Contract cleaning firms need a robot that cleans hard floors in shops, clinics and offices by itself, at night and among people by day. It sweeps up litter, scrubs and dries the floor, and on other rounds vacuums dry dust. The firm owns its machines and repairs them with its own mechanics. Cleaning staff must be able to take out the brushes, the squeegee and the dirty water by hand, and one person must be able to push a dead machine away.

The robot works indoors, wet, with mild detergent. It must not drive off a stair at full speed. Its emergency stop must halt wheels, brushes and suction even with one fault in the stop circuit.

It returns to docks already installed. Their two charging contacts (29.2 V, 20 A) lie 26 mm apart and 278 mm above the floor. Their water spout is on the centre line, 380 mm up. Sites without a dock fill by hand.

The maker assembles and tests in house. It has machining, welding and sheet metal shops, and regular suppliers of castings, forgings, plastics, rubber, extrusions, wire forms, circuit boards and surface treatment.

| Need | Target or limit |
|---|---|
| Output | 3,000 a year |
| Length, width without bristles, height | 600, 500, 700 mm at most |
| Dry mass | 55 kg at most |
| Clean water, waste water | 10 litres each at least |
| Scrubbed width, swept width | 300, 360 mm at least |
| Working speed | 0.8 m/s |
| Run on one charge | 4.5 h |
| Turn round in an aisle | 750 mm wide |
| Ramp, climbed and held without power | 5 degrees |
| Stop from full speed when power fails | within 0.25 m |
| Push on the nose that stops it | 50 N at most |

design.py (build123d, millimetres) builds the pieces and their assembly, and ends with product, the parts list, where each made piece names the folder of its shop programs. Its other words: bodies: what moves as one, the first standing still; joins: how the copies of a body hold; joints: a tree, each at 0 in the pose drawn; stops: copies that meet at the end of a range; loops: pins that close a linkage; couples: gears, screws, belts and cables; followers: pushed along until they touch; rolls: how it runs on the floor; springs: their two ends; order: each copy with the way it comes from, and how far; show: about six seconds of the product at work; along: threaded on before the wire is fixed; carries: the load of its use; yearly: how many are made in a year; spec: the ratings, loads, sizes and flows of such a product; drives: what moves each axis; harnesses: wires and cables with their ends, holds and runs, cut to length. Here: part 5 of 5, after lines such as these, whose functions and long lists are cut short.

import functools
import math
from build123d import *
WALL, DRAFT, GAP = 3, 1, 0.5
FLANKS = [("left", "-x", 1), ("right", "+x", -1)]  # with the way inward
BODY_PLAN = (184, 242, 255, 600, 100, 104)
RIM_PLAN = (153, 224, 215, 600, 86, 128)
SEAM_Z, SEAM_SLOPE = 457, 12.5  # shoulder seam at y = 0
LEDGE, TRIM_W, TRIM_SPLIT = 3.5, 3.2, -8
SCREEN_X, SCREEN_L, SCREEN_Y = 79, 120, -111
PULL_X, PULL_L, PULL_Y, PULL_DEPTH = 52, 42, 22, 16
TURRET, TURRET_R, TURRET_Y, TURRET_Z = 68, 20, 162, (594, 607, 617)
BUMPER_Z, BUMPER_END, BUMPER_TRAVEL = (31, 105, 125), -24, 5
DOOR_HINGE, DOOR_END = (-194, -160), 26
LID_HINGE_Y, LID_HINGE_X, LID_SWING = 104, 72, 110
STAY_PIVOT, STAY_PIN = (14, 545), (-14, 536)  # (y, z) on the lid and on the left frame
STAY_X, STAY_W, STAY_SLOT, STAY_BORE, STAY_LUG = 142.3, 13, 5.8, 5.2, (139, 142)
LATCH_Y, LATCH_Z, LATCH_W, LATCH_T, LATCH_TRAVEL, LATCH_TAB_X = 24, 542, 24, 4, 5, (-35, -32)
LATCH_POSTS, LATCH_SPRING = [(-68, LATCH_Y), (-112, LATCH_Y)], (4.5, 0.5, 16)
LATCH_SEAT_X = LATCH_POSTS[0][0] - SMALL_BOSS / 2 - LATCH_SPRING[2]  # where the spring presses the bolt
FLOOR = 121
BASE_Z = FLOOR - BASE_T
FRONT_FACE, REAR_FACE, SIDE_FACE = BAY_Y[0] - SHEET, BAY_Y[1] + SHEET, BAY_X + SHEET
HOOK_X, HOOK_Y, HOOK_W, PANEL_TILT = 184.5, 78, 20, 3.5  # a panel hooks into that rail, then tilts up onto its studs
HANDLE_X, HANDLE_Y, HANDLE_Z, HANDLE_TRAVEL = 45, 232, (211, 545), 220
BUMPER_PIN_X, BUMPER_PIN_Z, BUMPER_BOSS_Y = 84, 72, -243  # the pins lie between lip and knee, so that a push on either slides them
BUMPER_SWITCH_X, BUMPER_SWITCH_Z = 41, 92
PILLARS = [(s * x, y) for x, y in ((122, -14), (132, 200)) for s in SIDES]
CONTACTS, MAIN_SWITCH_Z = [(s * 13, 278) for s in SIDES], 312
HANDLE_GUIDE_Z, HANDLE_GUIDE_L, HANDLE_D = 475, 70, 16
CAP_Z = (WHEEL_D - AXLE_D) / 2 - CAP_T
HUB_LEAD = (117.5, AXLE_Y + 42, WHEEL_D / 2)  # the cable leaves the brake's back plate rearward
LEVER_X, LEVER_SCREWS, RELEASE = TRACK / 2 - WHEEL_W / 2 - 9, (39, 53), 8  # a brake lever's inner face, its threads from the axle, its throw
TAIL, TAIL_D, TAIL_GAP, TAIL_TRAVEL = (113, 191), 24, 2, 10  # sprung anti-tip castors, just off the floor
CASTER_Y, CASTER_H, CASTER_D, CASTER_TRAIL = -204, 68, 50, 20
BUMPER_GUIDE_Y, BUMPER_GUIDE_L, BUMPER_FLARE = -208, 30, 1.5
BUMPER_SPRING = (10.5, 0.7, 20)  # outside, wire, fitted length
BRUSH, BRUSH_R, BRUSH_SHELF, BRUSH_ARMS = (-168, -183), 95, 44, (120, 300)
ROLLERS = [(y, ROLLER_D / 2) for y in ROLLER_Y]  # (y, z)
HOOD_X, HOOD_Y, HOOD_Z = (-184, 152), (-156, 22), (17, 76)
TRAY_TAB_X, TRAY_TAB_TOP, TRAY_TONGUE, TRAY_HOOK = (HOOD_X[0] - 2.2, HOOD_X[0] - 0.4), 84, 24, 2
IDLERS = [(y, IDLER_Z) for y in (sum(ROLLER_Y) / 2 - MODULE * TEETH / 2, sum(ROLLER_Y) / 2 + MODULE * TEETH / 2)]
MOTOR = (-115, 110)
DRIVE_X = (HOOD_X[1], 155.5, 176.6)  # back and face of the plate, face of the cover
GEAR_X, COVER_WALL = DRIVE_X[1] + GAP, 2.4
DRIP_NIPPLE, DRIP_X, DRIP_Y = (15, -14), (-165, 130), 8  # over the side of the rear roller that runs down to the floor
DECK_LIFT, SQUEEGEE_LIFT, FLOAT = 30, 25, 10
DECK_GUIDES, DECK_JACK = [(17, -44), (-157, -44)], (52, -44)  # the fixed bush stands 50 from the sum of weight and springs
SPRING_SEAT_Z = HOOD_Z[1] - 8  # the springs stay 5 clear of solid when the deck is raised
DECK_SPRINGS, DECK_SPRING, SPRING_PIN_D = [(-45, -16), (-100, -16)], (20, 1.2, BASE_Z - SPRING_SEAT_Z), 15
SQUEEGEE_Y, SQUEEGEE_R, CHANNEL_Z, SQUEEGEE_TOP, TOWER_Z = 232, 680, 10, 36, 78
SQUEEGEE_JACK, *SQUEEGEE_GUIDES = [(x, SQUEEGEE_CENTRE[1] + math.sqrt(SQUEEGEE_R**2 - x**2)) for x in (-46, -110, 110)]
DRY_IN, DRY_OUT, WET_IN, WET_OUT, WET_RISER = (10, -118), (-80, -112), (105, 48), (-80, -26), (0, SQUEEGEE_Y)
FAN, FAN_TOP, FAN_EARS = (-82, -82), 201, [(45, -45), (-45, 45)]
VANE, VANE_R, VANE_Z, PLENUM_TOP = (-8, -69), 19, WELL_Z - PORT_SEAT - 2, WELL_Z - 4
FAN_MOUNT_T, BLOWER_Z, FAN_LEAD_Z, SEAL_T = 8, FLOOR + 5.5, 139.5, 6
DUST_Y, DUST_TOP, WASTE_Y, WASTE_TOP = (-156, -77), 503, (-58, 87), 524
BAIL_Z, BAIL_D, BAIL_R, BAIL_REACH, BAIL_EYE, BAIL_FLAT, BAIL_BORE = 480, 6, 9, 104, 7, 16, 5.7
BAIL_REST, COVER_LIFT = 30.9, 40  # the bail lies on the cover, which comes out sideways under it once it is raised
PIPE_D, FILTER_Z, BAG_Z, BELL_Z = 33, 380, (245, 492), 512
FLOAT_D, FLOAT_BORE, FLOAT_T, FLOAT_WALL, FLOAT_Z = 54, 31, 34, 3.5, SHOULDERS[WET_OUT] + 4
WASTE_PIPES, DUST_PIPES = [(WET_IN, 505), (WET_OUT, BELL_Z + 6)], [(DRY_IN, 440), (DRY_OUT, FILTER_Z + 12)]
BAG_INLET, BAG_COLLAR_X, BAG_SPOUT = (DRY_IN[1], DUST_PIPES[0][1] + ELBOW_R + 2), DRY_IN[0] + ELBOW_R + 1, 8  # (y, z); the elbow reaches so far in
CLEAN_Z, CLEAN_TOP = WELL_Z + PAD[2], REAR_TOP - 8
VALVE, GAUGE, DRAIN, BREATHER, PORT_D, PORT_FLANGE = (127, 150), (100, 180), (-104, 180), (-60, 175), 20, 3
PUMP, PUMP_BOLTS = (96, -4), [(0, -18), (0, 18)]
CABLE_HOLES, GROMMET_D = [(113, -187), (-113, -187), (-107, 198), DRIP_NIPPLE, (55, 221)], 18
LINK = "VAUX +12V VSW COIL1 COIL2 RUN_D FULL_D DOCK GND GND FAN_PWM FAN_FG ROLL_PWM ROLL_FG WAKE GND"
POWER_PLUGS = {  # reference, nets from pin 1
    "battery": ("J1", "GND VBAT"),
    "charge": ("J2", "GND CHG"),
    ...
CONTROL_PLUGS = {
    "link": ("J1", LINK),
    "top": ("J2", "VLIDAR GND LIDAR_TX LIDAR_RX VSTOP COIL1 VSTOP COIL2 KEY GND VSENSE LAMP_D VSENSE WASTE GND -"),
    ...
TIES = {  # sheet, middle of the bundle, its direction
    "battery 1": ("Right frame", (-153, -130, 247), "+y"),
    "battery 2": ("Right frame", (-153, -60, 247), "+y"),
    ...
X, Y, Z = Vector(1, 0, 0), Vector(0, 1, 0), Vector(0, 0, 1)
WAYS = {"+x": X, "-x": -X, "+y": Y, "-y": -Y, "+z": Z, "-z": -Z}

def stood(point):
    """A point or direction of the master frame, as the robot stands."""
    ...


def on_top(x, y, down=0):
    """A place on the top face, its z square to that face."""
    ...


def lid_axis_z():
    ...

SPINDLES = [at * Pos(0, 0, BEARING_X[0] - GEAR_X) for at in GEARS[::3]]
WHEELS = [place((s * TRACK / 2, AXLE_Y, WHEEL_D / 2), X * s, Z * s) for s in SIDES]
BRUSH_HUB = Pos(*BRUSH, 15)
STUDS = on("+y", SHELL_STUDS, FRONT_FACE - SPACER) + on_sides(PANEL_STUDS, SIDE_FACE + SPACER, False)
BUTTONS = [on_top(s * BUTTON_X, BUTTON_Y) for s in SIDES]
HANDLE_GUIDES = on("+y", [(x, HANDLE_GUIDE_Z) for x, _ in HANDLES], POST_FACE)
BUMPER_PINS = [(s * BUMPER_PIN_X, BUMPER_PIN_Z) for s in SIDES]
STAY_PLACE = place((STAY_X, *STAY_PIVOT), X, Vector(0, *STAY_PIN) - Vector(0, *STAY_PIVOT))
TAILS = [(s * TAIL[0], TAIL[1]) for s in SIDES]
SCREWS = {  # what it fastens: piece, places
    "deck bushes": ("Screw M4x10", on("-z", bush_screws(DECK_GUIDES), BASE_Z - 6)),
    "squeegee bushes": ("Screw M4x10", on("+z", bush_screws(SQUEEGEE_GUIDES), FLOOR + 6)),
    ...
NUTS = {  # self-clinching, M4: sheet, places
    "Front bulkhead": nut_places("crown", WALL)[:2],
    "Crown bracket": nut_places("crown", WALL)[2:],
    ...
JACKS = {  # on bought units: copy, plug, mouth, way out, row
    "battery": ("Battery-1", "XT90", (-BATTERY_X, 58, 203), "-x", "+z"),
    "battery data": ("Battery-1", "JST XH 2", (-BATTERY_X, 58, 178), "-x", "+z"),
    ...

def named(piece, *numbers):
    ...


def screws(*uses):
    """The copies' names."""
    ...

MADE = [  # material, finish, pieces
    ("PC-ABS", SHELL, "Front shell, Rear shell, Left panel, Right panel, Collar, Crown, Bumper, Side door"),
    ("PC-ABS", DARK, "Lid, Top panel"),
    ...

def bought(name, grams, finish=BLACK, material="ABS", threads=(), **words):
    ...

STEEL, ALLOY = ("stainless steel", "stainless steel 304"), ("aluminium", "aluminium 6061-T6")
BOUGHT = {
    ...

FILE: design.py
    "Pulley set screw": {"bought": "ISO4026 M3x6"},
    "Tapping screw 4.2": {"bought": "TAPPING 4.2x13"},
    "Tapping screw 2.9": {"bought": "TAPPING 2.9x9.5"},
    "Idler pin": {"bought": "ISO2338 8x20"},  # ordered in h8, so that the pulley's bearings slide on
    "Stay pin": bought("grooved clevis pin 5 x 8, A2", 1.8, *STEEL),
    "Stay clip": {"bought": "DIN6799 4"},
    **{f"{use} pin": bought(f"coiled spring pin ISO 8750 {size}, A2", grams, *STEEL) for use, size, grams in (("Door", "3 x 50", 1.7), ("Dog", "4 x 24", 1.4), ("Gear", "3 x 14", 0.5), ("Handle", "3 x 22", 0.8))},
    **{piece: {"bought": f"ISO7380 {piece[6:]} A2 nylon patch lock"} for piece, _ in SCREWS.values() if piece.startswith("Screw")},
}


def each(text):
    """'Hood, Riser 1 2' gives Hood-1, Riser-1, Riser-2."""
    names = []
    for item in text.split(", "):
        words = item.split()
        numbers = [word for word in words if word.isdigit()]
        names += named(" ".join(words[: len(words) - len(numbers)]), *(numbers or [1]))
    return names


def joined(how, firsts, seconds):
    firsts, seconds = each(firsts), each(seconds)
    return [[a, b, how] for a, b in zip(firsts, seconds * len(firsts) if len(seconds) == 1 else seconds)]


def step(text, way=None, travel=60, path=(), **words):
    words |= {"from": stood(way), "travel": travel} if way else {"path": [stood(move) for move in path]} if path else {}
    return {"put": [text] if text[0] == "@" else each(text), **words}


def group(name, *steps):
    return {"group": name, "steps": list(steps)}


def along_axes(names, places, travel):
    """A step for each way that fasteners come from."""
    ways = {}
    for name, at in zip(names, places):
        ways.setdefault(tuple(round(c) for c in at.z_axis.direction), []).append(name)
    return [{"put": names, "from": stood(way), "travel": travel} for way, names in ways.items()]


def screwed(*uses, travel=18):
    return [one for use in uses for one in along_axes(screws(use), SCREWS[use][1], travel)]


def nuts(sheet):
    owners = [owner for owner, places in NUTS.items() for _ in places]
    return named("Clinch nut M4", *[n for n, owner in enumerate(owners, 1) if owner == sheet])


def clinched(sheet):
    return [step(sheet), *along_axes(nuts(sheet), NUTS[sheet], 6)]


def joint(name, kind, parent, at, axis, **words):
    return {"name": name, "type": kind, "on": parent, "moves": words.pop("moves", name), "at": stood(at), "axis": stood(axis), **words}


def drive(name, by, rated, peak, speed, brake=False):
    return {"joint": name, "by": each(by), "rated": rated, "peak": peak, "speed": speed, "brake": brake}


def stop(name, at, between):
    return {"joint": name, "at": at, "between": each(between)}


STANDOFFS = "Standoff 1 2 3 4 5 6 7 8 9 10 11 12"
DETENT = 0.8
LID = each("Lid, Finger pull, Touchscreen, Tie mount, Hinge leaf 1 2, Latch washer 1 2, Latch spring") + screws("hinge leaves", "latch")
TOP_WAY = BUTTONS[0].z_axis.direction
ORDER = [
    step("Base plate"),
    step("Grommet 1 2 3 4 5", Z, 10), step("Tie mount 2, Cliff sensor 1 2 3", -Z, 30), *screwed("cliff sensors"),
    step("Linear bush 1, Floating bush 1", -Z), step("Linear bush 2, Floating bush 2", Z), *screwed("deck bushes", "squeegee bushes"),
    step("Dry socket, Wet socket", Z), *screwed("sockets"), step("Wiper 1 2", -Z, 10),
    step("Pillar 1 2 3 4", Z), *screwed("pillar feet"),
    step("Lift actuator 1, Lift rod 1", Z, 100), step("Lift actuator 2, Lift rod 2", Z, 100), *screwed("actuators"),
    step("Water pump", Z), *screwed("pump"),
    # running gear
    step("Axle block 1 2", -Z), *screwed("axle blocks"),
    *[group(f"{side} hub", step(f"Hub stator {n}, Drive wheel {n}, Brake lever {n}"), step(f"{side.title()} pedal", WAYS[way], 80), *screwed(f"{side} pedal")) for n, (side, way, _) in enumerate(FLANKS, 1)],
    *[group(f"axle cap {n}", step(f"Axle cap {n}"), step(f"Tail castor {n}, Tail ball {n}", -Z), {"put": [screw], "from": stood(Z), "travel": 18}) for n, screw in enumerate(screws("tail castors"), 1)],
    step("@left hub", -Z, 100), step("@right hub", -Z, 100), step("@axle cap 1", -Z), step("@axle cap 2", -Z), *screwed("axle caps"),
    group("caster bracket", step("Caster bracket"), step("Clinch nut M5 1 2 3 4", Z, 6), step("Bumper switch 1, Switch plunger 1", X), step("Bumper switch 2, Switch plunger 2", -X), *screwed("switches")),
    step("@caster bracket", -Z), *screwed("caster bracket"), step("Caster plate, Caster fork, Caster wheel", -Z), *screwed("caster", travel=75),
    # brush deck
    # each spindle stands on the anvil by its head while its bearings are pressed on; the second one's sleeve bears on both rings
    *[group(f"spindle {n}", step(f"Spindle {n}"), step(f"Bearing inner ring {n}, Bearing outer ring {n}", X, 40)) for n in (1, 2)],
    group("roller drive", step("Drive plate"), step("@spindle 1", -X), step("@spindle 2", -X),
          *[step(f"Bearing inner ring {n}, Bearing outer ring {n}", X, 30) for n in (3, 4)], step("Idler pin 1 2", X, 30),
          *[step(f"Dog pin {n}", at.x_axis.direction * s, 25) for n, at, s in zip((1, 2), SPINDLES, (-1, 1))],
          step("Roller gear 1 2", X, 30),
          *[step(f"Gear pin {n}", at.x_axis.direction * s, 20) for n, at, s in zip((1, 2), SPINDLES, (-1, 1))],
          step("Roller gear 3", X, 30), step("Roller motor, Roller motor shaft", -X), *screwed("roller motor")),
    group("pulley gear", step("Pulley gear"), *[step(f"Pulley inner ring {n}, Pulley outer ring {n}", way, 20) for n, way in ((1, -X), (2, X))]),
    group("deck", step("Hood"), step("Drip bar", Z, 20), step("Insert M3 1 2", -X, 10), step("Riser 1, Guide rod 1 2", Z, 20), *screwed("deck rods"),
          step("Rear lip, End lip 1", -Z, 20), step("Deck spring 1 2", Z),
          step("@roller drive", X, 100), *screwed("drive plate"), step("@pulley gear", X, 30), step("Motor pulley", X, 30), step("Pulley set screw", Z, 10),
          step("Toothed belt", in_place="wound"), step("Drive gasket", X, 30), step("Drive cover", X, 30), *screwed("drive cover")),  # the endless belt is laid over the pulleys with the motor slid in, then set
    step("@deck", -Z, 180), step("Stop washer 1 2", Z, 10), step("Stop washer 3", -Z, 10), *screwed("deck ends"),
    # squeegee
    group("squeegee shell", step("Squeegee shell"), step("Riser 2, Guide rod 3 4", Z, 20), *screwed("squeegee rods"), step("Squeegee spring 1 2", Z, 100)),
    step("@squeegee shell", -Z, 140), step("Stop washer 4 5", Z, 10), step("Stop washer 6", -Z, 70), *screwed("squeegee ends", travel=80),
    group("squeegee body", step("Squeegee body"), step("Insert M3 3 4", Z, 10), step("Front strip", -Y, 30), step("Rear strip", Y, 30)),
    step("@squeegee body", -Z), *screwed("squeegee body"),
    # blower
    step("Fan mount 1", Z), step("Blower, Impeller", Z, 120), step("Fan mount 2", Z), step("Fan box", Z, 120), *screwed("fan box"), step("Cable seal", -X, 15),
    step("Hose seal", -Y, 15), step("Cooling hose", -Y, 30),
    group("changeover", step("Plenum"), step("Vane servo, Servo spline", -Z), *screwed("servo"), step("Vane", Z), *screwed("vane", travel=40), step("Vane pad", Z, 20)),
    group("wet hose", step("Hose elbow"), step("Wet hose", X, 30), step("Hose clip 1", -Z, 20), step("Hose clip 2", Z, 20)),
    step("@changeover", Z, 80), step("Dry hose", Z, 120), step("@wet hose", Z, 120),
    # frame
    group("front bulkhead", *clinched("Front bulkhead"), step(STANDOFFS, Y, 15), step("Stud grommet 1 2 3 4", -Y, 10),
          step("Power board, Control board, Front camera", -Y), *screwed("boards", "camera")),
    step("@front bulkhead", path=[[0, 0, 2], [0, -25, 0], [0, 0, 120]]), *screwed("bulkhead foot"),
    group("left frame", *clinched("Left frame"), step("Stud grommet 5 6 7 8", X, 10), step("Computer, Side camera 1, Speaker", X), *screwed("left units")),
    group("right frame", *clinched("Right frame"), step("Stud grommet 9 10 11 12", -X, 10), step("Wheel driver, Side camera 2", -X), *screwed("right units")),
    step("@left frame", X), step("@right frame", -X), *screwed("front corners", "front pillars"),
    group("tank shelf", *clinched("Tank shelf"), step("Battery pad 1 2", -Z, 20)), group("rear bulkhead", *clinched("Rear bulkhead"), step("Stud grommet 13 14", Z, 10)),
    step("@tank shelf", path=[[0, 0, 5], [0, 150, 0]]), *screwed("rear pillars"), step("@rear bulkhead", Z, 300), *screwed("rear corners", "shelf"), step("Rubber pad 1 2 3", Z),
    group("battery", step("Battery cradle"), step("Battery", Z, 120)), step("@battery", -Z, 230), *screwed("cradle", travel=110),
    group("clean tank", step("Clean tank"), step("Tank boss 1 2 5", -Z), step("Tank boss 3", Y), step("Tank boss 4", Z), step("Breather", Z, 40)),
    step("@clean tank", path=[[0, 0, 2], [0, 160, 0]]), step("Water valve, Level sensor", path=[[0, 0, -14], [100, 0, 0]]), step("Drain elbow", path=[[0, 0, -14], [0, 100, 0]]),
    group("contacts", step("Contact carrier"), step("Charging contact 1 2, Main switch", Y, 30), step("Contact ring 1 2", -Y, 15), *screwed("contacts")),
    *[group(f"handle guide {n}", step(f"Handle guide {n}"), step(f"Ball plunger {n}, Detent ball {n}", -Y, 15)) for n in (1, 2)],
    group("crown bracket", *clinched("Crown bracket")),
    group("rear post", *clinched("Rear post"), step("Stud grommet 15 16", Z, 10), step("@crown bracket", Y), *screwed("crown bracket"),
          step("Lidar, Lidar head", Z), *screwed("lidar"), step("Tank pad", -Z, 20), step("@contacts", Y), *screwed("contact carrier"), step("Handle sensor", Y),
          step("@handle guide 1", Y), step("@handle guide 2", Y), *screwed("handle guides"),
          step("Handle tube 1 2", Z, 340, aside={ball: stood(-Y * DETENT) for ball in each("Detent ball 1 2")}), step("Handle pin 1", X, 25), step("Handle pin 2", -X, 25)),
    step("@rear post", Y, 150), *screwed("post foot", "post top"), step("Filler", Y), step("Filler seal", Y, 20),
    # skin
    *screwed("skirts"), step("Rear shell", Y, 150), *screwed("rear shell"), step("Drain cock", Y, 90),
    group("collar", step("Collar"), step("Shell spacer 1 2", Y, 20)),
    step("@collar", -Y, 400), *screwed("collar"),
    group("tank well", step("Tank well"), step("Plenum gasket, Drain hose", -Z, 40), step("Full sensor", -X, 20)),
    step("@tank well", Z, 360), *screwed("well"), step("Port seal 1 2 3 4", Z), step("Lid stay", Z), *screwed("stay"),
    step("Crown", Z, 140), *screwed("crown"), step("Neck seal", Z, 70), step("Filler cap", Z), step("Handle grip", Z), step("Handle pin 3 4", Y, 30),
    # covers that come off for service
    step("Left skirt", X), step("Right skirt", -X),
    group("front shell", step("Front shell"), step("Side insert 1", -X, 20), step("Side insert 2", X, 20), step("Ball stud 1 2 3 4", Y, 20)),
    step("@front shell", (-Y).rotate(Axis.X, SEAM_SLOPE), 250),
    group("left panel", step("Left panel"), step("Side window 1, Ball stud 5 6 7 8, Panel hook 1", -X, 20), *screwed("left hook")),
    group("right panel", step("Right panel"), step("Side window 2, Ball stud 9 10 11 12, Panel hook 2", X, 20), *screwed("right hook")),
    *[step(f"@{side} panel", path=[[s * GAP, 0, 8], [s * 60, 0, 0]], turn={"at": stood((s * SIDE_FACE, HOOK_Y, FLOOR)), "axis": stood(Y * s), "angle": PANEL_TILT}) for side, _, s in FLANKS],
    # tanks
    group("waste cover", step("Waste cover"), step("Waste gasket", -Z)),
    group("dust cover", step("Dust cover"), step("Dust gasket", -Z)),
    group("float", step("Overflow float"), step("Float cap", Z, 10)),
    group("waste tank", step("Waste tank"), step("Bail nut 1", -Y, 20), step("Bail nut 2", Y, 20), step("Strainer basket, Mist screen", Z, 120), step("@float", Z, 120), step("Float seat, Inlet flap", Z, 40),
          step("@waste cover", Z), step("Bail", Z), *screwed("bail")),
    group("dust bag", step("Dust bag"), step("Bag elbow", path=[[-BAG_SPOUT, 0, 0], [0, 0, 80]])),
    step("@waste tank", Z, 340), step("Dust tank", Z, 340), step("@dust bag", Z, 320), step("Air filter", Z, 320),
    step("@dust cover", Z), step("Filter cover", Z),
    # top
    group("latch", step("Latch bolt"), step("Latch spring", path=[[5, 0, 0], [0, 0, -20]])),
    group("lid", step("Lid"), step("Touchscreen", on_top(0, SCREEN_Y).z_axis.direction, 30), step("Finger pull", on_top(0, PULL_Y).z_axis.direction, 30),
          step("Tie mount", -Z, 30), step("Hinge leaf 1, Hinge foot 1", -Z, 30), step("Hinge leaf 2, Hinge foot 2", -Z, 30), *screwed("hinge leaves"),
          step("@latch", -Z, 40), step("Latch washer 1 2", -Z, 10), *screwed("latch")),
    step("@lid", path=[[LATCH_TRAVEL, 0, 0], [0, 0, 60]], turn={"at": stood((-RIM_PLAN[0] + TRIM_W, 0, LATCH_Z)), "axis": stood(-Y), "angle": 3}),  # latch side first
    *[step(name, way, travel, aside=dict.fromkeys(LID + each("Latch bolt, Hinge foot 1 2"), stood(Z * 120))) for name, way, travel in (("Stay pin", -X, 20), ("Stay clip", -Z, 8))],  # the lid is held up meanwhile
    *screwed("hinge feet"), step("Front trim", Z), step("Rear trim", Z, 100),
    group("top panel", step("Top panel"), step("Stop button, Power button", TOP_WAY, 30), step("Button nut 1 2", -TOP_WAY, 30), step("Top stud 1 2 3 4", -Z, 20)),
    step("@top panel", Z, 80), step("Turret base", Z), step("Turret cap", Z, 30),
    # bumper and brushes
    group("side brush drive", step("Brush bracket"), step("Side brush motor, Side brush shaft", -X), *screwed("brush motor"),
          step("Brush hub", -Z), step("Hub set screw", BRUSH_HUB.y_axis.direction, 10), step("Magnet 2", -Z, 10)),
    step("@side brush drive", -Z, 120), *screwed("brush bracket", travel=110),
    group("bumper", step("Bumper"), step("Bumper lip", -Y, 250), step("Centre window, Corner window 1 2, Insert M6 1 2", Y, 30),
          step("Line laser, Corner sensor 1 2", Y, 30), *screwed("sensors"), step("Bumper spring 1 2", Y, 30), step("Bumper guide 1 2", Y, 30), step("Shoulder screw 1 2", Y, 70)),
    group("tray", step("Debris tray"), step("Front lip", Y, 20)),
    step("Roller brush 1 2", -X, 350), step("@tray", path=[[0, 0, TRAY_HOOK + 0.2], [-350, 0, 0]]),
    group("roller carrier", step("Roller carrier"), step("End lip 2", -Z, 20), *[step(f"Bearing inner ring {n}, Bearing outer ring {n}", X, 20) for n in (5, 6)]),
    step("@roller carrier", -X, 30), *screwed("carrier"),
    step("@bumper", -Y, 300), *screwed("bumper guides"), step("Side brush, Brush keeper", -Z, 30),
    group("door", step("Side door"), step("Magnet 1", X, 10)),
    step("@door", -X), step("Door pin", Z),
]
VANE_SWING = 2 * math.degrees(math.atan2(VANE[1] - DRY_OUT[1], VANE[0] - DRY_OUT[0]))
LID_OPEN = {"latch": LATCH_TRAVEL, "lid": LID_SWING}

# =============================== wiring ===============================
# Rails, all from the battery (25.2 V, 40 A fuse) through the power board; each fuse is below the rating of the silicone wire behind it:
#   VM      25.2 V, behind relays K1 and K2 in series, each coil through a contact of its own in the stop button;
#           K1 and K3 precharge it through a fused resistor; K3's coil drops with K2's, so either channel alone cuts VM off.
#           The controller finds a welded contact by its voltage. It feeds
#           VWHEEL 15 A (wheel driver, brakes), VFAN 15 A (blower), VROLL 7.5 A (roller motor), VAUX 4 A (lifts, side brush), and from that VWET 0.75 A (pump, valve)
#   VSW     25.2 V 4 A, behind the main switch and a latch that the power key or the dock wakes: both converters, and VSTOP 0.3 A (relay coils)
#   +12V    3 A: computer, and VLIDAR 0.5 A          +5V  3 A: VSERVO 1.1 A, VSENSE 0.75 A, and 3.3 V for controller and potentiometers
#   CHG     29.2 V 20 A from the dock, through a 25 A fuse and an ideal diode: the contacts are dead off the dock, and a flat pack charges
# Load or sensor             driver or input                       harness
#   hub motors, encoders       wheel driver, on CAN                  Hub motors, Wheel supply, Wheel data
#   wheel brakes               wheel driver; they close without VM   Hub motors
#   roller motor, blower       their own drivers, PWM and tacho      Roller motor, Blower
#   lifts, potentiometers      DRV8871 and ADC, control board        Machine
#   pump, valve, vane servo    low-side switches and a timer         Machine, with level, handle and tail cliff sensors
#   side brush, Hall sensor    DRV8871, control board                Right nose
#   bumper switches, sensors   control board                         Right nose, Left nose, with a floor beam and a cliff sensor each
#   lidar, stop and power key  control board; stop cuts K1 and K2    Top, with the waste tank's full sensor
#   cameras, screen, speaker   computer                              one cable each

LEADS = {  # ends without a housing: copy, terminal, place, way out, row
    "left hub": ("Hub stator-1", "lead", HUB_LEAD, "+y", "+z"),
    "right hub": ("Hub stator-2", "lead", (-HUB_LEAD[0], *HUB_LEAD[1:]), "+y", "+z"),
    "blower": ("Blower-1", "lead", (FAN[0] - 38, FAN[1] - 15, FAN_LEAD_Z), "-x", "+z"),
    "roller": ("Roller motor-1", "lead", (DRIVE_X[0] - 72, MOTOR[0], MOTOR[1] + 28.5), "+z", "+y"),
    "plus": ("Charging contact-1", "ring M4", (CONTACTS[0][0], BODY_PLAN[2] - 8, CONTACTS[0][1]), "-z", "-y"),
    "minus": ("Charging contact-2", "ring M4", (CONTACTS[1][0], BODY_PLAN[2] - 8, CONTACTS[1][1]), "-z", "-y"),
    "switch": ("Main switch-1", "spade 4.8", (0, BODY_PLAN[2] - 12, MAIN_SWITCH_Z), "-y", "+x"),
    "valve out": ("Water valve-1", "fitting", (VALVE[0], VALVE[1] - 24, CLEAN_Z - PORT_FLANGE - 39), "-y", "+x"),
    "pump in": ("Water pump-1", "fitting", (PUMP[0] + 8, PUMP[1] - 7, FLOOR + 42), "+z", "+x"),
    "pump out": ("Water pump-1", "fitting", (PUMP[0] - 8, PUMP[1] - 22, FLOOR + 42), "+z", "+x"),
    "drip": ("Drip bar-1", "fitting", (*DRIP_NIPPLE, HOOD_Z[1] + 17), "+z", "+x"),
}
FORKS = {  # place, direction
    "dock fork": ((0, 230, 224), "+z"),
    "right fork": ((-110, -187, 107), "-z"),
    "hubs fork": ((*CABLE_HOLES[2], 109), "-z"),
    "bay fork": ((105, -75, 215), "-x"),
    "tail fork": ((80, 228, 200), "-x"),
}
TAPES = {  # copy, middle of the bundle, its direction
    "top 3": ("Clean tank-1", (-114.8, 157, 528), "+y"),
    "screen 2": ("Clean tank-1", (95, 144, CLEAN_TOP + 1.7), "-x"),
    "hubs 4": ("Pillar-4", (PILLARS[3][0] + 14.5, PILLARS[3][1] - 4, 165), "-z"),
}
ENDS = {
    **{name: {"on": copy, "by": by, "at": stood(at), "out": stood(WAYS[out]), "row": stood(WAYS[row])} for name, (copy, by, at, out, row) in (JACKS | LEADS).items()},
    **{f"power {use}": {"board": "Power board-1", "ref": ref} for use, (ref, _) in POWER_PLUGS.items()},
    **{f"control {use}": {"board": "Control board-1", "ref": ref} for use, (ref, _) in CONTROL_PLUGS.items()},
}
ENDS["power roller"]["out"] = stood(X)
for side in ("left", "right"):
    ENDS[f"{side} phases"]["fitted_in_place"] = True
for terminal in ("plus", "minus", "switch"):  # fitted on the bench, before the rear post shuts the contact carrier
    ENDS[terminal]["after"] = "Contact ring-1"
HOLDS = {
    **{name: {"tie": each(piece)[0], "at": stood(at), "along": stood(WAYS[along])} for name, (piece, at, along) in TIES.items()},
    **{name: {"by": "tape", "on": copy, "at": stood(at), "along": stood(WAYS[along])} for name, (copy, at, along) in TAPES.items()},
    **{name: {"at": stood(at), "along": stood(WAYS[along])} for name, (at, along) in FORKS.items()},
}


def run(*via, cover=None):
    via = [stood(stage) if isinstance(stage, tuple) else stage for stage in via]
    return {"via": via, "cover": cover} if cover else {"via": via}


def wires(source, end, pins, size, amps=0.1):
    """From pins of a board's plug to pins 1, 2, ... of an end; amps is what supply and motor wires carry."""
    board_name, _, use = source.partition(" ")
    nets = {"power": POWER_PLUGS, "control": CONTROL_PLUGS}[board_name][use][1].split()
    found = []
    for k, pin in enumerate(pins, 1):
        net = nets[pin - 1]
        supply = net in ("+12V", "+5V", "CHG") or (net[0] == "V" and "_" not in net)
        colour = "black" if net == "GND" else "red" if supply else ("white", "yellow", "blue", "green", "orange")[k % 5]
        found.append([net, f"{source}.{pin}", f"{end}.{k}", f"{size} {colour}", amps if supply or net == "GND" or net[-2] == "_" else 0.02])
    return found


def cable(kind, d, start, end, **words):
    return {"kind": kind, "d": d, "from": start, "to": end, **words}


def harness(name, after, runs, *contents):
    used = {stage for one in runs for stage in one["via"] if isinstance(stage, str)}
    return {
        "name": name, "after": after, "runs": runs,
        "ends": {key: end for key, end in ENDS.items() if key in used},
        "holds": {key: hold for key, hold in HOLDS.items() if key in used},
        "wires": [wire for part in contents if isinstance(part, list) for wire in part],
        "cables": [part for part in contents if isinstance(part, dict)],
    }


def usb(name, *via):
    return harness(name, "@rear post", [run(*via)], cable("USB cable", 3.4, via[0], via[-1], amps=0.6))


def hub_cable(side):
    phases = [(net, f"{colour} 1 mm2", 8) for net, colour in (("U", "yellow"), ("V", "green"), ("W", "blue"))]
    feedback = [(net, f"{colour} 0.14 mm2", 0.05) for net, colour in zip("5V 0V A B HU HV HW".split(), "red black white grey orange brown violet".split())]
    brake = [(net, f"{colour} 0.25 mm2", 0.5) for net, colour in (("BRAKE+", "pink"), ("BRAKE-", "turquoise"))]
    cores = [[f"{side} {net}", str(pin), str(pin), colour, amps] for pin, (net, colour, amps) in enumerate(phases + feedback + brake, 1)]
    return cable("12x0.14 hub motor cable", 6.6, f"{side} phases", f"{side} hub", cores=cores)


FINE, SMALL = "AWG26 silicone", "AWG24"
HARNESSES = [
    harness("Link", "@front bulkhead", [run("power link", 80, (65, -214, 245), (65, -214, 275), "control link")], wires("power link", "control link", range(1, len(LINK.split()) + 1), "AWG22", 2)),
    harness("Battery", "@battery", [
        run("power battery", 125, (-145, -184, 192), (-158, -168, 228), "battery 1", 71, "battery 2", 175, (-163, -15, 230), (-163, 25, 207), (-142, 55, 203), "battery"),
        run("control battery", 150, (-145, -183, 305), (-163, -165, 265), "battery 1", cover="twisted"),
        run("battery 2", 185, (-150, -25, 215), (-142, 20, 182), (-118, 55, 178), "battery data", cover="twisted"),
    ], wires("power battery", "battery", (1, 2), "AWG10 silicone", 32), wires("control battery", "battery data", (1, 2), SMALL)),
    harness("Charge", "@rear post", [
        run("power charge", 165, (-138, -190, 214), (-164, -168, 250), (-163, -135, 262), "charge 1"),
        run("power switch", 155, (-135, -186, 228), (-156, -168, 258), "charge 1"),
        run("charge 1", 86, "charge 2", 185, (-158, 25, 245), (-150, 65, 218), "charge 3", 255, (-149, 198, 218), (-128, 218, 203), (-90, 209, 196), (-35, 207, 195), (-6, 216, 200), "dock fork", cover="braid"),
        run("dock fork", 50, "plus"), run("dock fork", 50, "minus"), run("dock fork", 100, (0, 221, 295), "switch"),
    ], wires("power charge", "plus", [2], "AWG12 silicone", 20), wires("power charge", "minus", [1], "AWG12 silicone", 20), wires("power switch", "switch", (1, 2), "AWG18 silicone", 2.5)),
    harness("Wheel supply", "@right frame", [run("power wheels", 130, (-135, -190, 245), (-158, -168, 288), "driver")], wires("power wheels", "driver", (1, 2), "AWG16 silicone", 12)),
    harness("Wheel data", "@right frame", [run("control wheels", 110, (-148, -180, 350), "driver data", cover="twisted")], wires("control wheels", "driver data", (1, 2, 3), SMALL)),
    harness("Hub motors", "@tank shelf", [
        run("left phases", 120, (-156, 35, 342), "hubs 1"), run("right phases", 95, (-156, 30, 321), "hubs 1"),
        run("hubs 1", 130, (-160, 62, 245), (-162, 90, 222), "hubs 2", 115, (-140, 168, 212), (-120, 188, 190), "hubs 4", 58, "hubs fork"),
        run("hubs fork", 66, (-110, 191, 91), (-116, 172, 83), "right hub"),
        run("hubs fork", 160, (-96, 202, 88), (-62, 209, 86), (-10, 211, 105), "hubs 3", 140, (70, 210, 105), (105, 195, 90), (117, 170, 83), "left hub"),
    ], hub_cable("left"), hub_cable("right")),
    harness("Blower", "@front bulkhead", [run("power blower", 105, (-142, -184, 152), (-159, -165, 133), "blower 1", 85, (-160, -108, 138), (-142, -97, FAN_LEAD_Z), "blower", cover="sleeve")],
            wires("power blower", "blower", range(1, 7), "AWG18 silicone", 5.2)),
    harness("Roller motor", "@front bulkhead", [run("power roller", 160, (138, -184, 166), (157, -170, 192), (140, -158, 211), "roller 1", 175, (62, -160, 211), (45, -138, 206), (62, -118, 195), (78, -115, 170), "roller", cover="sleeve")],
            wires("power roller", "roller", range(1, 5), "AWG20 silicone", 4.2)),
    harness("Right nose", "@front bulkhead", [
        run("control right nose", 80, (-122, -180, 283), "right 1", 77, "right 2", 61, (-110, -187, 128), "right fork", cover="braid"),
        run("right fork", 85, (-114, -193, 97), (-134, -205, 105), (-160, -212, 104), "side brush"),
        run("right fork", 50, (-108, -192, 96), (-113, -203, 100), "right cliff"),
        run("right fork", 120, (-100, -172, 76), (-55, -172, 84), "right switch"),
        run("right 2", 160, (-117, -187, 128), (-117, -187, 105), (-116, -190, 76), (-121, -206, 68), (-133, -209, 78), "right range"),
    ], wires("control right nose", "side brush", range(1, 6), FINE, 0.5), wires("control right nose", "right switch", (6, 7), FINE), wires("control right nose", "right range", (8, 9, 10, 14), FINE),
        wires("control right nose", "right cliff", (11, 12, 13), FINE)),
    harness("Left nose", "@front bulkhead", [
        run("control left nose", 80, (122, -180, 283), "left 1", 77, "left 2", 110, (111, -187, 128), (107, -185, 105), (92, -179, 106), "left 3", cover="braid"),
        run("left 2", 140, (117, -187, 128), (117, -187, 105), (124, -180, 80), (140, -192, 77), "left range"),
        run("left 2", 95, (114, -183, 128), (114, -186, 110), (117, -202, 105), "left cliff"),
        run("left 3", 65, (56, -172, 110), (44, -167, 99), "left switch"),
        run("left 3", 165, (40, -170, 109), (5, -171, 94), (-16, -192, 90), (0, -222, 84), "laser"),
    ], wires("control left nose", "left switch", (1, 2), FINE), wires("control left nose", "left range", (3, 5, 4, 13), FINE), wires("control left nose", "laser", (7, 8, 9, 10), FINE),
        wires("control left nose", "left cliff", (11, 6, 12), FINE)),
    harness("Machine", "@rear post", [
        run("control machine", 145, (140, -184, 312), (158, -165, 272), "machine 1", 86, "machine 2", 81, "machine 3", 85, (156, 85, 230), "machine 4", 175, (152, 195, 218), (130, 220, 207), "tail fork", cover="braid"),
        run("machine 1", 110, (157, -98, 236), (142, -78, 218), "bay fork", cover="braid"),
        run("bay fork", 70, (86, -62, 206), (80, -42, 197), "deck lift"), run("bay fork", 115, (50, -74, 195), "servo"),
        run("machine 2", 155, (157, -8, 236), (135, 8, 212), (100, 12, 180), "pump"),
        run("machine 4", 60, (160, 143, 214), "valve"), run("machine 4", 105, (160, 160, 216), (135, 180, 217), "level"),
        run("tail fork", 70, (50, 220, 212), "handle"), run("tail fork", 115, (25, 243, 196), (-5, 243, 196), "squeegee lift"),
        run("tail fork", 150, (58, 212, 192), (52, 209, 170), (55, 219, 135), (54, 221, 112), (48, 232, 105), "tail cliff"),
    ], *[wires("control machine", end, pins, FINE, amps) for end, pins, amps in (
        ("deck lift", (1, 2, 5, 7, 9), 1), ("squeegee lift", (3, 4, 6, 8, 10), 1), ("servo", (12, 11, 13), 0.8), ("handle", (15, 14, 16), 0.02),
        ("level", (17, 19, 18), 0.02), ("tail cliff", (25, 20, 26), 0.02), ("pump", (23, 21), 0.3), ("valve", (24, 22), 0.2))]),

    harness("Top", "@rear post", [
        run("control top", 170, (-140, -184, 380), (-157, -150, 418), "top 1", 150, "top 2", 145, (-149, 95, 497), (-127, 130, 522), "top 3", 120, (-103, 186, 538), (-70, 202, 549), "top 4", cover="braid"),
        run("top 2", 130, (-150, 64, 480), (-147, 50, 495), (-143, 10, 490), "full"),
        run("top 4", 37, (-8, 202, 556), "lidar"),
        run("top 4", 120, (-12, 203, 561), (-30, 198, 564), (-75, 192, 558), "stop"),
        run("top 4", 140, (10, 206, 554), (70, 198, 552), "key"),
    ], wires("control top", "lidar", (1, 2, 3, 4), FINE, 0.3), wires("control top", "stop", (5, 6, 7, 8), FINE), wires("control top", "key", (9, 10, 11, 12), FINE),
        wires("control top", "full", (13, 14, 15), FINE)),
    harness("Computer", "@left frame", [run("control computer", 95, (148, -180, 375), "computer", cover="twisted")], wires("control computer", "computer", range(1, 5), "AWG22", 2.5)),
    harness("Speaker", "@left frame", [run("audio", 150, (151, 10, 362), (150, 14, 425), (152, 38, 434), "speaker", cover="twisted")],
            [["SPK+", "audio.1", "speaker.1", f"{FINE} red", 0.8], ["SPK-", "audio.2", "speaker.2", f"{FINE} black", 0.8]]),
    usb("Right camera", "usb 1", 145, (154, -146, 430), (132, -177, 428), "camera 1", 141, "camera 2", 265, (-132, -178, 424), (-162, -140, 416), "right camera"),
    usb("Front camera", "usb 2", 140, (154, -122, 446), (136, -166, 466), "camera 3", 39, "front camera"),
    usb("Screen", "usb 3", 150, (158, -60, 440), (153, 0, 447), "screen 1", 180, (148, 50, 508), (140, 110, 520), (122, 140, 541), "screen 2", 60, (62, 142, 547), "screen 3", 130, (54, 78, 548), "screen 4", 72, "screen"),
    usb("Left camera", "usb 4", 90, (163, -48, 430), (161, -20, 420), "left camera"),
    harness("Suction tube", "Water valve-1", [run("valve out", 170, (127, 55, 198), (115, 8, 196), "pump in")], cable("PU hose 6x4", 6, "valve out", "pump in")),
    harness("Dosing tube", "Fan mount-1", [run("pump out", 195, (76, -22, 192), (50, -16, 200), (20, -14, 180), (15, -14, 140), "drip")], cable("PU hose 6x4", 6, "pump out", "drip")),
]


product = {
    "name": "Autonomous floor scrubbing robot",
    "yearly": 3000,
    "pieces": {
        **{name: {"folder": name.lower().replace(" ", "_"), "material": material, "finish": finish} for material, finish, names in MADE for name in names.split(", ")},
        **BOUGHT,
    },
    "bodies": {
        "frame": each("Base plate"),
        "left wheel": each("Drive wheel 1"),
        "right wheel": each("Drive wheel 2"),
        **{f"{side} release": each(f"Brake lever {n}, {side.title()} pedal") + screws(f"{side} pedal") for n, (side, _, _) in enumerate(FLANKS, 1)},
        "left tail": each("Tail ball 1"),
        "right tail": each("Tail ball 2"),
        "caster swivel": each("Caster fork"),
        "caster wheel": each("Caster wheel"),
        "side brush": each("Side brush shaft, Brush hub, Hub set screw, Magnet 2, Side brush, Brush keeper"),
        "deck": each("Hood, Drip bar, Drive plate, Drive gasket, Drive cover, Idler pin 1 2, Pulley inner ring 1 2, Bearing outer ring 1 2 3 4 5 6, Roller motor, Toothed belt, Roller carrier, Debris tray, "
                     "Front lip, Rear lip, End lip 1 2, Deck spring 1 2, Insert M3 1 2, Guide rod 1 2, Stop washer 1 2, Riser 1") + screws("roller motor", "deck rods", "drive plate", "drive cover", "carrier") + screws("deck ends")[:2],
        "deck lift": each("Lift rod 1, Stop washer 3") + screws("deck ends")[2:],
        "front roller": each("Spindle 1, Roller gear 1, Dog pin 1, Gear pin 1, Bearing inner ring 1 3 5, Roller brush 1"),
        "rear roller": each("Spindle 2, Roller gear 2, Dog pin 2, Gear pin 2, Bearing inner ring 2 4 6, Roller brush 2"),
        "pulley gear": each("Pulley gear, Pulley outer ring 1 2"),
        "idler gear": each("Roller gear 3"),
        "roller motor": each("Roller motor shaft, Motor pulley, Pulley set screw"),
        "squeegee": each("Squeegee shell, Squeegee body, Front strip, Rear strip, Insert M3 3 4, Guide rod 3 4, Stop washer 4 5, Riser 2")
        + screws("squeegee rods", "squeegee body") + screws("squeegee ends")[:2],
        "squeegee lift": each("Lift rod 2, Stop washer 6") + screws("squeegee ends")[2:],
        "bumper": each("Bumper, Bumper lip, Centre window, Corner window 1 2, Line laser, Corner sensor 1 2, Shoulder screw 1 2, Insert M6 1 2, Door pin") + screws("sensors"),
        "left plunger": each("Switch plunger 1"),
        "right plunger": each("Switch plunger 2"),
        "side door": each("Side door, Magnet 1"),
        "lid": LID + each("Stay pin, Stay clip"),
        "stay": each("Lid stay"),
        "latch": each("Latch bolt"),
        "handle": each("Handle grip, Handle tube 1 2, Handle pin 1 2 3 4"),
        "left detent": each("Detent ball 1"),
        "right detent": each("Detent ball 2"),
        "lidar head": each("Lidar head"),
        "impeller": each("Impeller"),
        "vane": each("Vane, Vane pad, Servo spline") + screws("vane"),
        "float": each("Overflow float, Float cap"),
        "waste cover": each("Waste cover"),
        "bail": each("Bail"),
    },
    "joins": [
        *joined("glue", "Side insert 1 2", "Front shell"),
        *joined("glue", "Side window 1 2", "Left panel, Right panel"),
        *joined("glue", "Front trim, Rear trim", "Crown"),
        *joined("glue", "Turret base, Turret cap", "Top panel, Turret base"),
        *joined("glue", "Touchscreen, Finger pull, Tie mount", "Lid"),
        *joined("glue", "Bumper lip, Centre window, Corner window 1 2", "Bumper"),
        *joined("glue", "Riser 1 2, Wiper 1 2", "Hood, Squeegee shell, Dry socket, Wet socket"),
        *joined("glue", "Plenum, Plenum gasket, Fan mount 1 2", "Fan box, Tank well, Base plate, Blower"),
        *joined("glue", "Fan mount 1", "Blower"),
        *joined("glue", "Port seal 1 2 3 4", "Tank well"),
        *joined("glue", "Hose seal, Drive gasket", "Fan box, Drive plate"),
        *joined("glue", "Battery pad 1 2, Rubber pad 1 2 3, Tank pad, Vane pad", "Tank shelf 1 1 1 1 1, Rear post, Vane"),
        *joined("glue", "Handle sensor, Magnet 1 2", "Rear post, Side door, Brush hub"),
        *joined("glue", "Full sensor, Tie mount 2, Cable seal, Neck seal, Wet hose", "Tank well, Base plate, Fan box, Crown, Hose elbow"),
        *joined("weld", "Drip bar, Float cap, Front lip", "Hood, Overflow float, Debris tray"),
        *joined("weld", "Tank boss 1 2 3 4 5", "Clean tank"),
        *joined("press", "Insert M6 1 2", "Bumper"),  # knurled inserts, set in hot
        *joined("press", "Insert M3 1 2 3 4", "Hood, Hood, Squeegee body, Squeegee body"),  # likewise
        *joined("press", "Door pin, Float seat, Bail nut 1 2, Filler seal, Contact ring 1 2", "Bumper, Waste tank 1 1 1, Filler, Charging contact 1 2"),
        *[[nut, f"{sheet}-1", "press"] for sheet in NUTS for nut in nuts(sheet)],
        *joined("press", "Idler pin 1 2, Bearing outer ring 1 2 3 4", "Drive plate"),
        *joined("press", "Bearing outer ring 5 6", "Roller carrier"),
        *joined("press", "Pulley outer ring 1 2", "Pulley gear"),
        *joined("press", "Dog pin 1 2, Gear pin 1 2, Bearing inner ring 1 2 3 4", "Spindle 1 2 1 2 1 2 1 2"),
        *joined("press", "Handle pin 1 2 3 4, Ball plunger 1 2", "Handle tube 1 2 1 2, Handle guide 1 2"),
        *joined("press", STANDOFFS, "Front bulkhead"),
        *joined("press", "Charging contact 1 2", "Contact carrier"),
        *joined("press", "Dry hose, Hose elbow, Dry hose, Wet hose", "Dry socket, Wet socket, Tank well, Tank well"),
        *joined("press", "Dust bag, Inlet flap, Mist screen, Drain hose, Cooling hose", "Bag elbow, Waste tank 1 1, Tank well, Blower"),
        *joined("press", "Bag elbow, Air filter, Filler cap, Neck seal, Drain cock", "Dust tank, Dust tank, Clean tank 1 1, Drain elbow"),
        *joined("clamp", "Hose clip 1 2, Rear lip, End lip 1 2", "Hose elbow, Wet hose, Hood 1 1, Roller carrier"),
        *[[f"Ball stud-{n}", f"Stud grommet-{n}", "snap"] for n in range(1, len(STUDS) + 1)],
        *joined("snap", "Top stud 1 2 3 4", "Stud grommet 13 14 15 16"),
        *joined("snap", "Main switch, Left skirt, Right skirt", "Contact carrier, Skirt screw 1 3"),
        *joined("magnet", "Brush keeper", "Magnet 2"),
        *joined("rests", "Waste tank, Dust tank, Strainer basket, Filter cover, Debris tray", "Tank well, Tank well, Waste tank, Dust cover, Hood"),
        *joined("rests", "Waste gasket, Dust gasket, Dust cover", "Waste tank, Dust tank, Dust gasket"),
    ],
    "joints": [
        joint("left wheel", "hinge", "frame", WHEELS[0].position, X),
        joint("right wheel", "hinge", "frame", WHEELS[1].position, X),
        *[joint(f"{side} release", "hinge", "frame", at.position, X, range=[0, RELEASE], holds_by=each(f"Hub stator {n}, Brake lever {n}")) for n, side, at in zip((1, 2), ("left", "right"), WHEELS)],
        *[joint(f"{side} tail", "slide", "frame", (*at, CAP_Z), Z, range=[0, TAIL_TRAVEL], holds_by="load") for side, at in zip(("left", "right"), TAILS)],
        joint("caster swivel", "hinge", "frame", (0, CASTER_Y, CASTER_H - 8), Z),
        joint("caster wheel", "hinge", "caster swivel", (0, CASTER_Y + CASTER_TRAIL, CASTER_D / 2), X),
        joint("side brush", "hinge", "frame", (*BRUSH, BRUSH_SHELF), Z),
        joint("deck lift", "slide", "frame", (*DECK_JACK, FLOOR), Z, range=[-FLOAT, DECK_LIFT]),
        joint("deck", "slide", "frame", (*DECK_GUIDES[0], FLOOR), Z, range=[-FLOAT, DECK_LIFT]),
        joint("front roller", "hinge", "deck", (DRIVE_X[0], *ROLLERS[0]), X),
        joint("rear roller", "hinge", "deck", (DRIVE_X[0], *ROLLERS[1]), X),
        joint("pulley gear", "hinge", "deck", (GEAR_X, *IDLERS[0]), X),
        joint("idler gear", "hinge", "deck", (GEAR_X, *IDLERS[1]), X),
        joint("roller motor", "hinge", "deck", (DRIVE_X[0], *MOTOR), X),
        joint("squeegee lift", "slide", "frame", (*SQUEEGEE_JACK, FLOOR), Z, range=[-FLOAT, SQUEEGEE_LIFT]),
        joint("squeegee", "slide", "frame", (*SQUEEGEE_GUIDES[0], FLOOR), Z, range=[-FLOAT, SQUEEGEE_LIFT]),
        joint("bumper", "slide", "frame", (0, BUMPER_GUIDE_Y, BUMPER_PIN_Z), Y, range=[0, BUMPER_TRAVEL]),
        joint("left plunger", "slide", "frame", (BUMPER_SWITCH_X, BUMPER_BOSS_Y, BUMPER_SWITCH_Z), Y, range=[0, BUMPER_TRAVEL]),
        joint("right plunger", "slide", "frame", (-BUMPER_SWITCH_X, BUMPER_BOSS_Y, BUMPER_SWITCH_Z), Y, range=[0, BUMPER_TRAVEL]),
        joint("side door", "hinge", "bumper", (*DOOR_HINGE, 77), Z, range=[0, 136], holds_by="hand"),  # shut, its magnet holds it to the base plate's edge
        joint("lid", "hinge", "frame", (0, LID_HINGE_Y, lid_axis_z()), -X, range=[0, LID_SWING], after={"latch": LATCH_TRAVEL}, holds_by=each("Hinge foot, Hinge leaf")),
        joint("stay", "hinge", "lid", STAY_PLACE.position, X),
        joint("latch", "slide", "lid", (*LATCH_POSTS[0], LATCH_Z), X, range=[0, LATCH_TRAVEL]),
        joint("handle", "slide", "frame", (0, HANDLE_Y, HANDLE_GUIDE_Z), Z, range=[0, HANDLE_TRAVEL], holds_by=each("Detent ball, Handle tube")),
        joint("left detent", "slide", "frame", HANDLE_GUIDES[0].position, Y, range=[-DETENT, 0]),
        joint("right detent", "slide", "frame", HANDLE_GUIDES[1].position, Y, range=[-DETENT, 0]),
        joint("lidar head", "hinge", "frame", (0, TURRET_Y, TURRET_Z[0]), Z),
        joint("impeller", "hinge", "frame", (*FAN, 170), Z),
        joint("vane", "hinge", "frame", (*VANE, FAN_TOP), -Z, range=[0, VANE_SWING]),
        joint("float", "slide", "frame", (*WET_OUT, FLOAT_Z), Z, range=[0, BELL_Z - FLOAT_Z - FLOAT_T], holds_by="load"),
        joint("waste cover", "slide", "frame", (0, sum(WASTE_Y) / 2, WASTE_TOP), Z, range=[0, COVER_LIFT], comes_out=True, holds_by="hand", after={**LID_OPEN, "bail": 90 - BAIL_REST}),
        joint("bail", "hinge", "frame", (0, sum(WASTE_Y) / 2, BAIL_Z), -Y, range=[0, 180 - 2 * BAIL_REST], holds_by="hand", after=LID_OPEN),
    ],
    "stops": [
        stop("deck", -FLOAT, "Stop washer 1, Linear bush 1"), stop("deck", DECK_LIFT, "Hood, Linear bush 1"),
        stop("squeegee", -FLOAT, "Stop washer 4, Linear bush 2"), stop("squeegee", SQUEEGEE_LIFT, "Squeegee shell, Linear bush 2"),
        stop("bumper", 0, "Shoulder screw, Bumper guide"), stop("bumper", BUMPER_TRAVEL, "Bumper, Caster bracket"),
        stop("lid", LID_SWING, "Lid stay, Stay screw"), stop("latch", 0, "Latch bolt, Lid"), stop("latch", LATCH_TRAVEL, "Latch bolt, Lid"),
        stop("handle", 0, "Handle grip, Crown"), stop("handle", HANDLE_TRAVEL, "Handle pin, Handle guide"),
    ],
    "loops": [{"between": ["stay", "frame"], "type": "slot", "at": stood((STAY_X, *STAY_PIN)), "axis": stood(X), "along": stood(STAY_PLACE.x_axis.direction)}],
    "couples": [
        {"follows": "pulley gear", "drive": "front roller", "ratio": -1, "between": each("Pulley gear, Roller gear 1")},
        {"follows": "idler gear", "drive": "pulley gear", "ratio": -1, "between": each("Roller gear 3, Pulley gear")},
        {"follows": "rear roller", "drive": "idler gear", "ratio": -1, "between": each("Roller gear 2 3")},
        {"follows": "roller motor", "drive": "pulley gear", "between": each("Motor pulley, Pulley gear"), "belt": "Toothed belt-1"},
    ],
    "followers": [
        {"joint": "deck", "between": each("Hood, Stop washer 3"), "toward": -1},
        {"joint": "squeegee", "between": each("Squeegee shell, Stop washer 6"), "toward": -1},
        {"joint": "left plunger", "between": each("Switch plunger 1, Bumper"), "toward": -1},
        {"joint": "right plunger", "between": each("Switch plunger 2, Bumper"), "toward": -1},
        {"joint": "left detent", "between": each("Detent ball 1, Handle tube 1"), "toward": 1},
        {"joint": "right detent", "between": each("Detent ball 2, Handle tube 2"), "toward": 1},
    ],
    "springs": [
        {"copy": "Latch spring-1", "from": ["lid", stood((LATCH_SEAT_X + LATCH_SPRING[2], LATCH_Y, LATCH_Z))], "to": ["latch", stood((LATCH_SEAT_X, LATCH_Y, LATCH_Z))]},
        *[{"copy": f"Deck spring-{n}", "from": ["frame", stood((*at, BASE_Z))], "to": ["deck", stood((*at, SPRING_SEAT_Z))]} for n, at in enumerate(DECK_SPRINGS, 1)],
        *[{"copy": f"Squeegee spring-{n}", "from": ["frame", stood((*at, BASE_Z))], "to": ["squeegee", stood((*at, SQUEEGEE_TOP))]} for n, at in enumerate(SQUEEGEE_GUIDES, 1)],
        *[{"copy": f"Bumper spring-{n}", "from": ["frame", stood((x, BUMPER_BOSS_Y + BUMPER_SPRING[2], z))], "to": ["bumper", stood((x, BUMPER_BOSS_Y, z))]} for n, (x, z) in enumerate(BUMPER_PINS, 1)],
    ],
    "rolls": {"along": stood(-Y), "wheels": [["left wheel", "Drive wheel-1"], ["right wheel", "Drive wheel-2"], ["caster wheel", "Caster wheel-1"]]},
    "drives": [
        drive("left wheel", "Hub stator 1, Drive wheel 1", 8, 16, 560, True),
        drive("right wheel", "Hub stator 2, Drive wheel 2", 8, 16, 560, True),
        drive("side brush", "Side brush motor, Side brush shaft", 0.4, 1.2, 900),
        drive("front roller", "Roller motor, Roller motor shaft", 1.1, 2.2, 4500),
        drive("deck lift", "Lift actuator 1, Lift rod 1", 200, 300, 10, True),  # the brake of both lifts is their self-locking screw
        drive("squeegee lift", "Lift actuator 2, Lift rod 2", 200, 300, 10, True),
        drive("vane", "Vane servo, Servo spline", 0.8, 2.1, 200),
        drive("impeller", "Blower, Impeller", 0.05, 0.1, 240000),
        drive("lidar head", "Lidar, Lidar head", 0.005, 0.01, 3600),
    ],
    "harnesses": HARNESSES,
    "order": ORDER,
    "show": [
        {"move": {"deck lift": DECK_LIFT, "squeegee lift": SQUEEGEE_LIFT, "lidar head": 360}, "seconds": 0.7},
        {"move": {"deck lift": 0, "squeegee lift": 0, "front roller": 360, "side brush": 240, "lidar head": 720}, "seconds": 0.7},
        {"move": {"roll": 400, "front roller": 2520, "side brush": 1440, "impeller": 3600, "lidar head": 2160}, "seconds": 2.6, "steady": True},
        {"move": {"latch": LATCH_TRAVEL}, "seconds": 0.2},
        {"move": {"lid": LID_SWING, "side door": 80, "handle": HANDLE_TRAVEL, "vane": VANE_SWING}, "seconds": 1.3},
        {"move": {"lid": 0, "side door": 0, "handle": 0, "vane": 0}, "seconds": 1},
        {"move": {"latch": 0}, "seconds": 0.2},
    ],
    "carries": [{"on": ["Clean tank-1"], "newtons": 113}, {"on": ["Waste tank-1"], "newtons": 103}],
    "spec": {
        "size": [540, 440, 617], "grams": 48000, "volts": 25.2, "watts": 220, "run_hours": 4.5,
        "flows": [  # the pressures are vacuums
            {"of": "air", "bar": 0.16, "in": stood((*WET_OUT, BELL_Z)), "out": stood((*FAN, FAN_TOP)), "open": {"vane": 0}, "shut": {"vane": VANE_SWING}, "bore": 20},
            {"of": "air", "bar": 0.16, "in": stood((*DRY_OUT, FILTER_Z)), "out": stood((*FAN, FAN_TOP)), "open": {"vane": VANE_SWING}, "shut": {"vane": 0}, "bore": 20},
            {"of": "water", "bar": 0.16, "in": stood((*WET_RISER, SQUEEGEE_TOP + 3)), "out": stood((*WET_IN, WASTE_PIPES[0][1] - 3)), "bore": 20},
            {"of": "air", "bar": 0.16, "in": stood((*DRY_IN, HOOD_Z[1] + 3)), "out": stood((*DRY_IN, DUST_PIPES[0][1] - 3)), "bore": 20},
        ],
    },
}
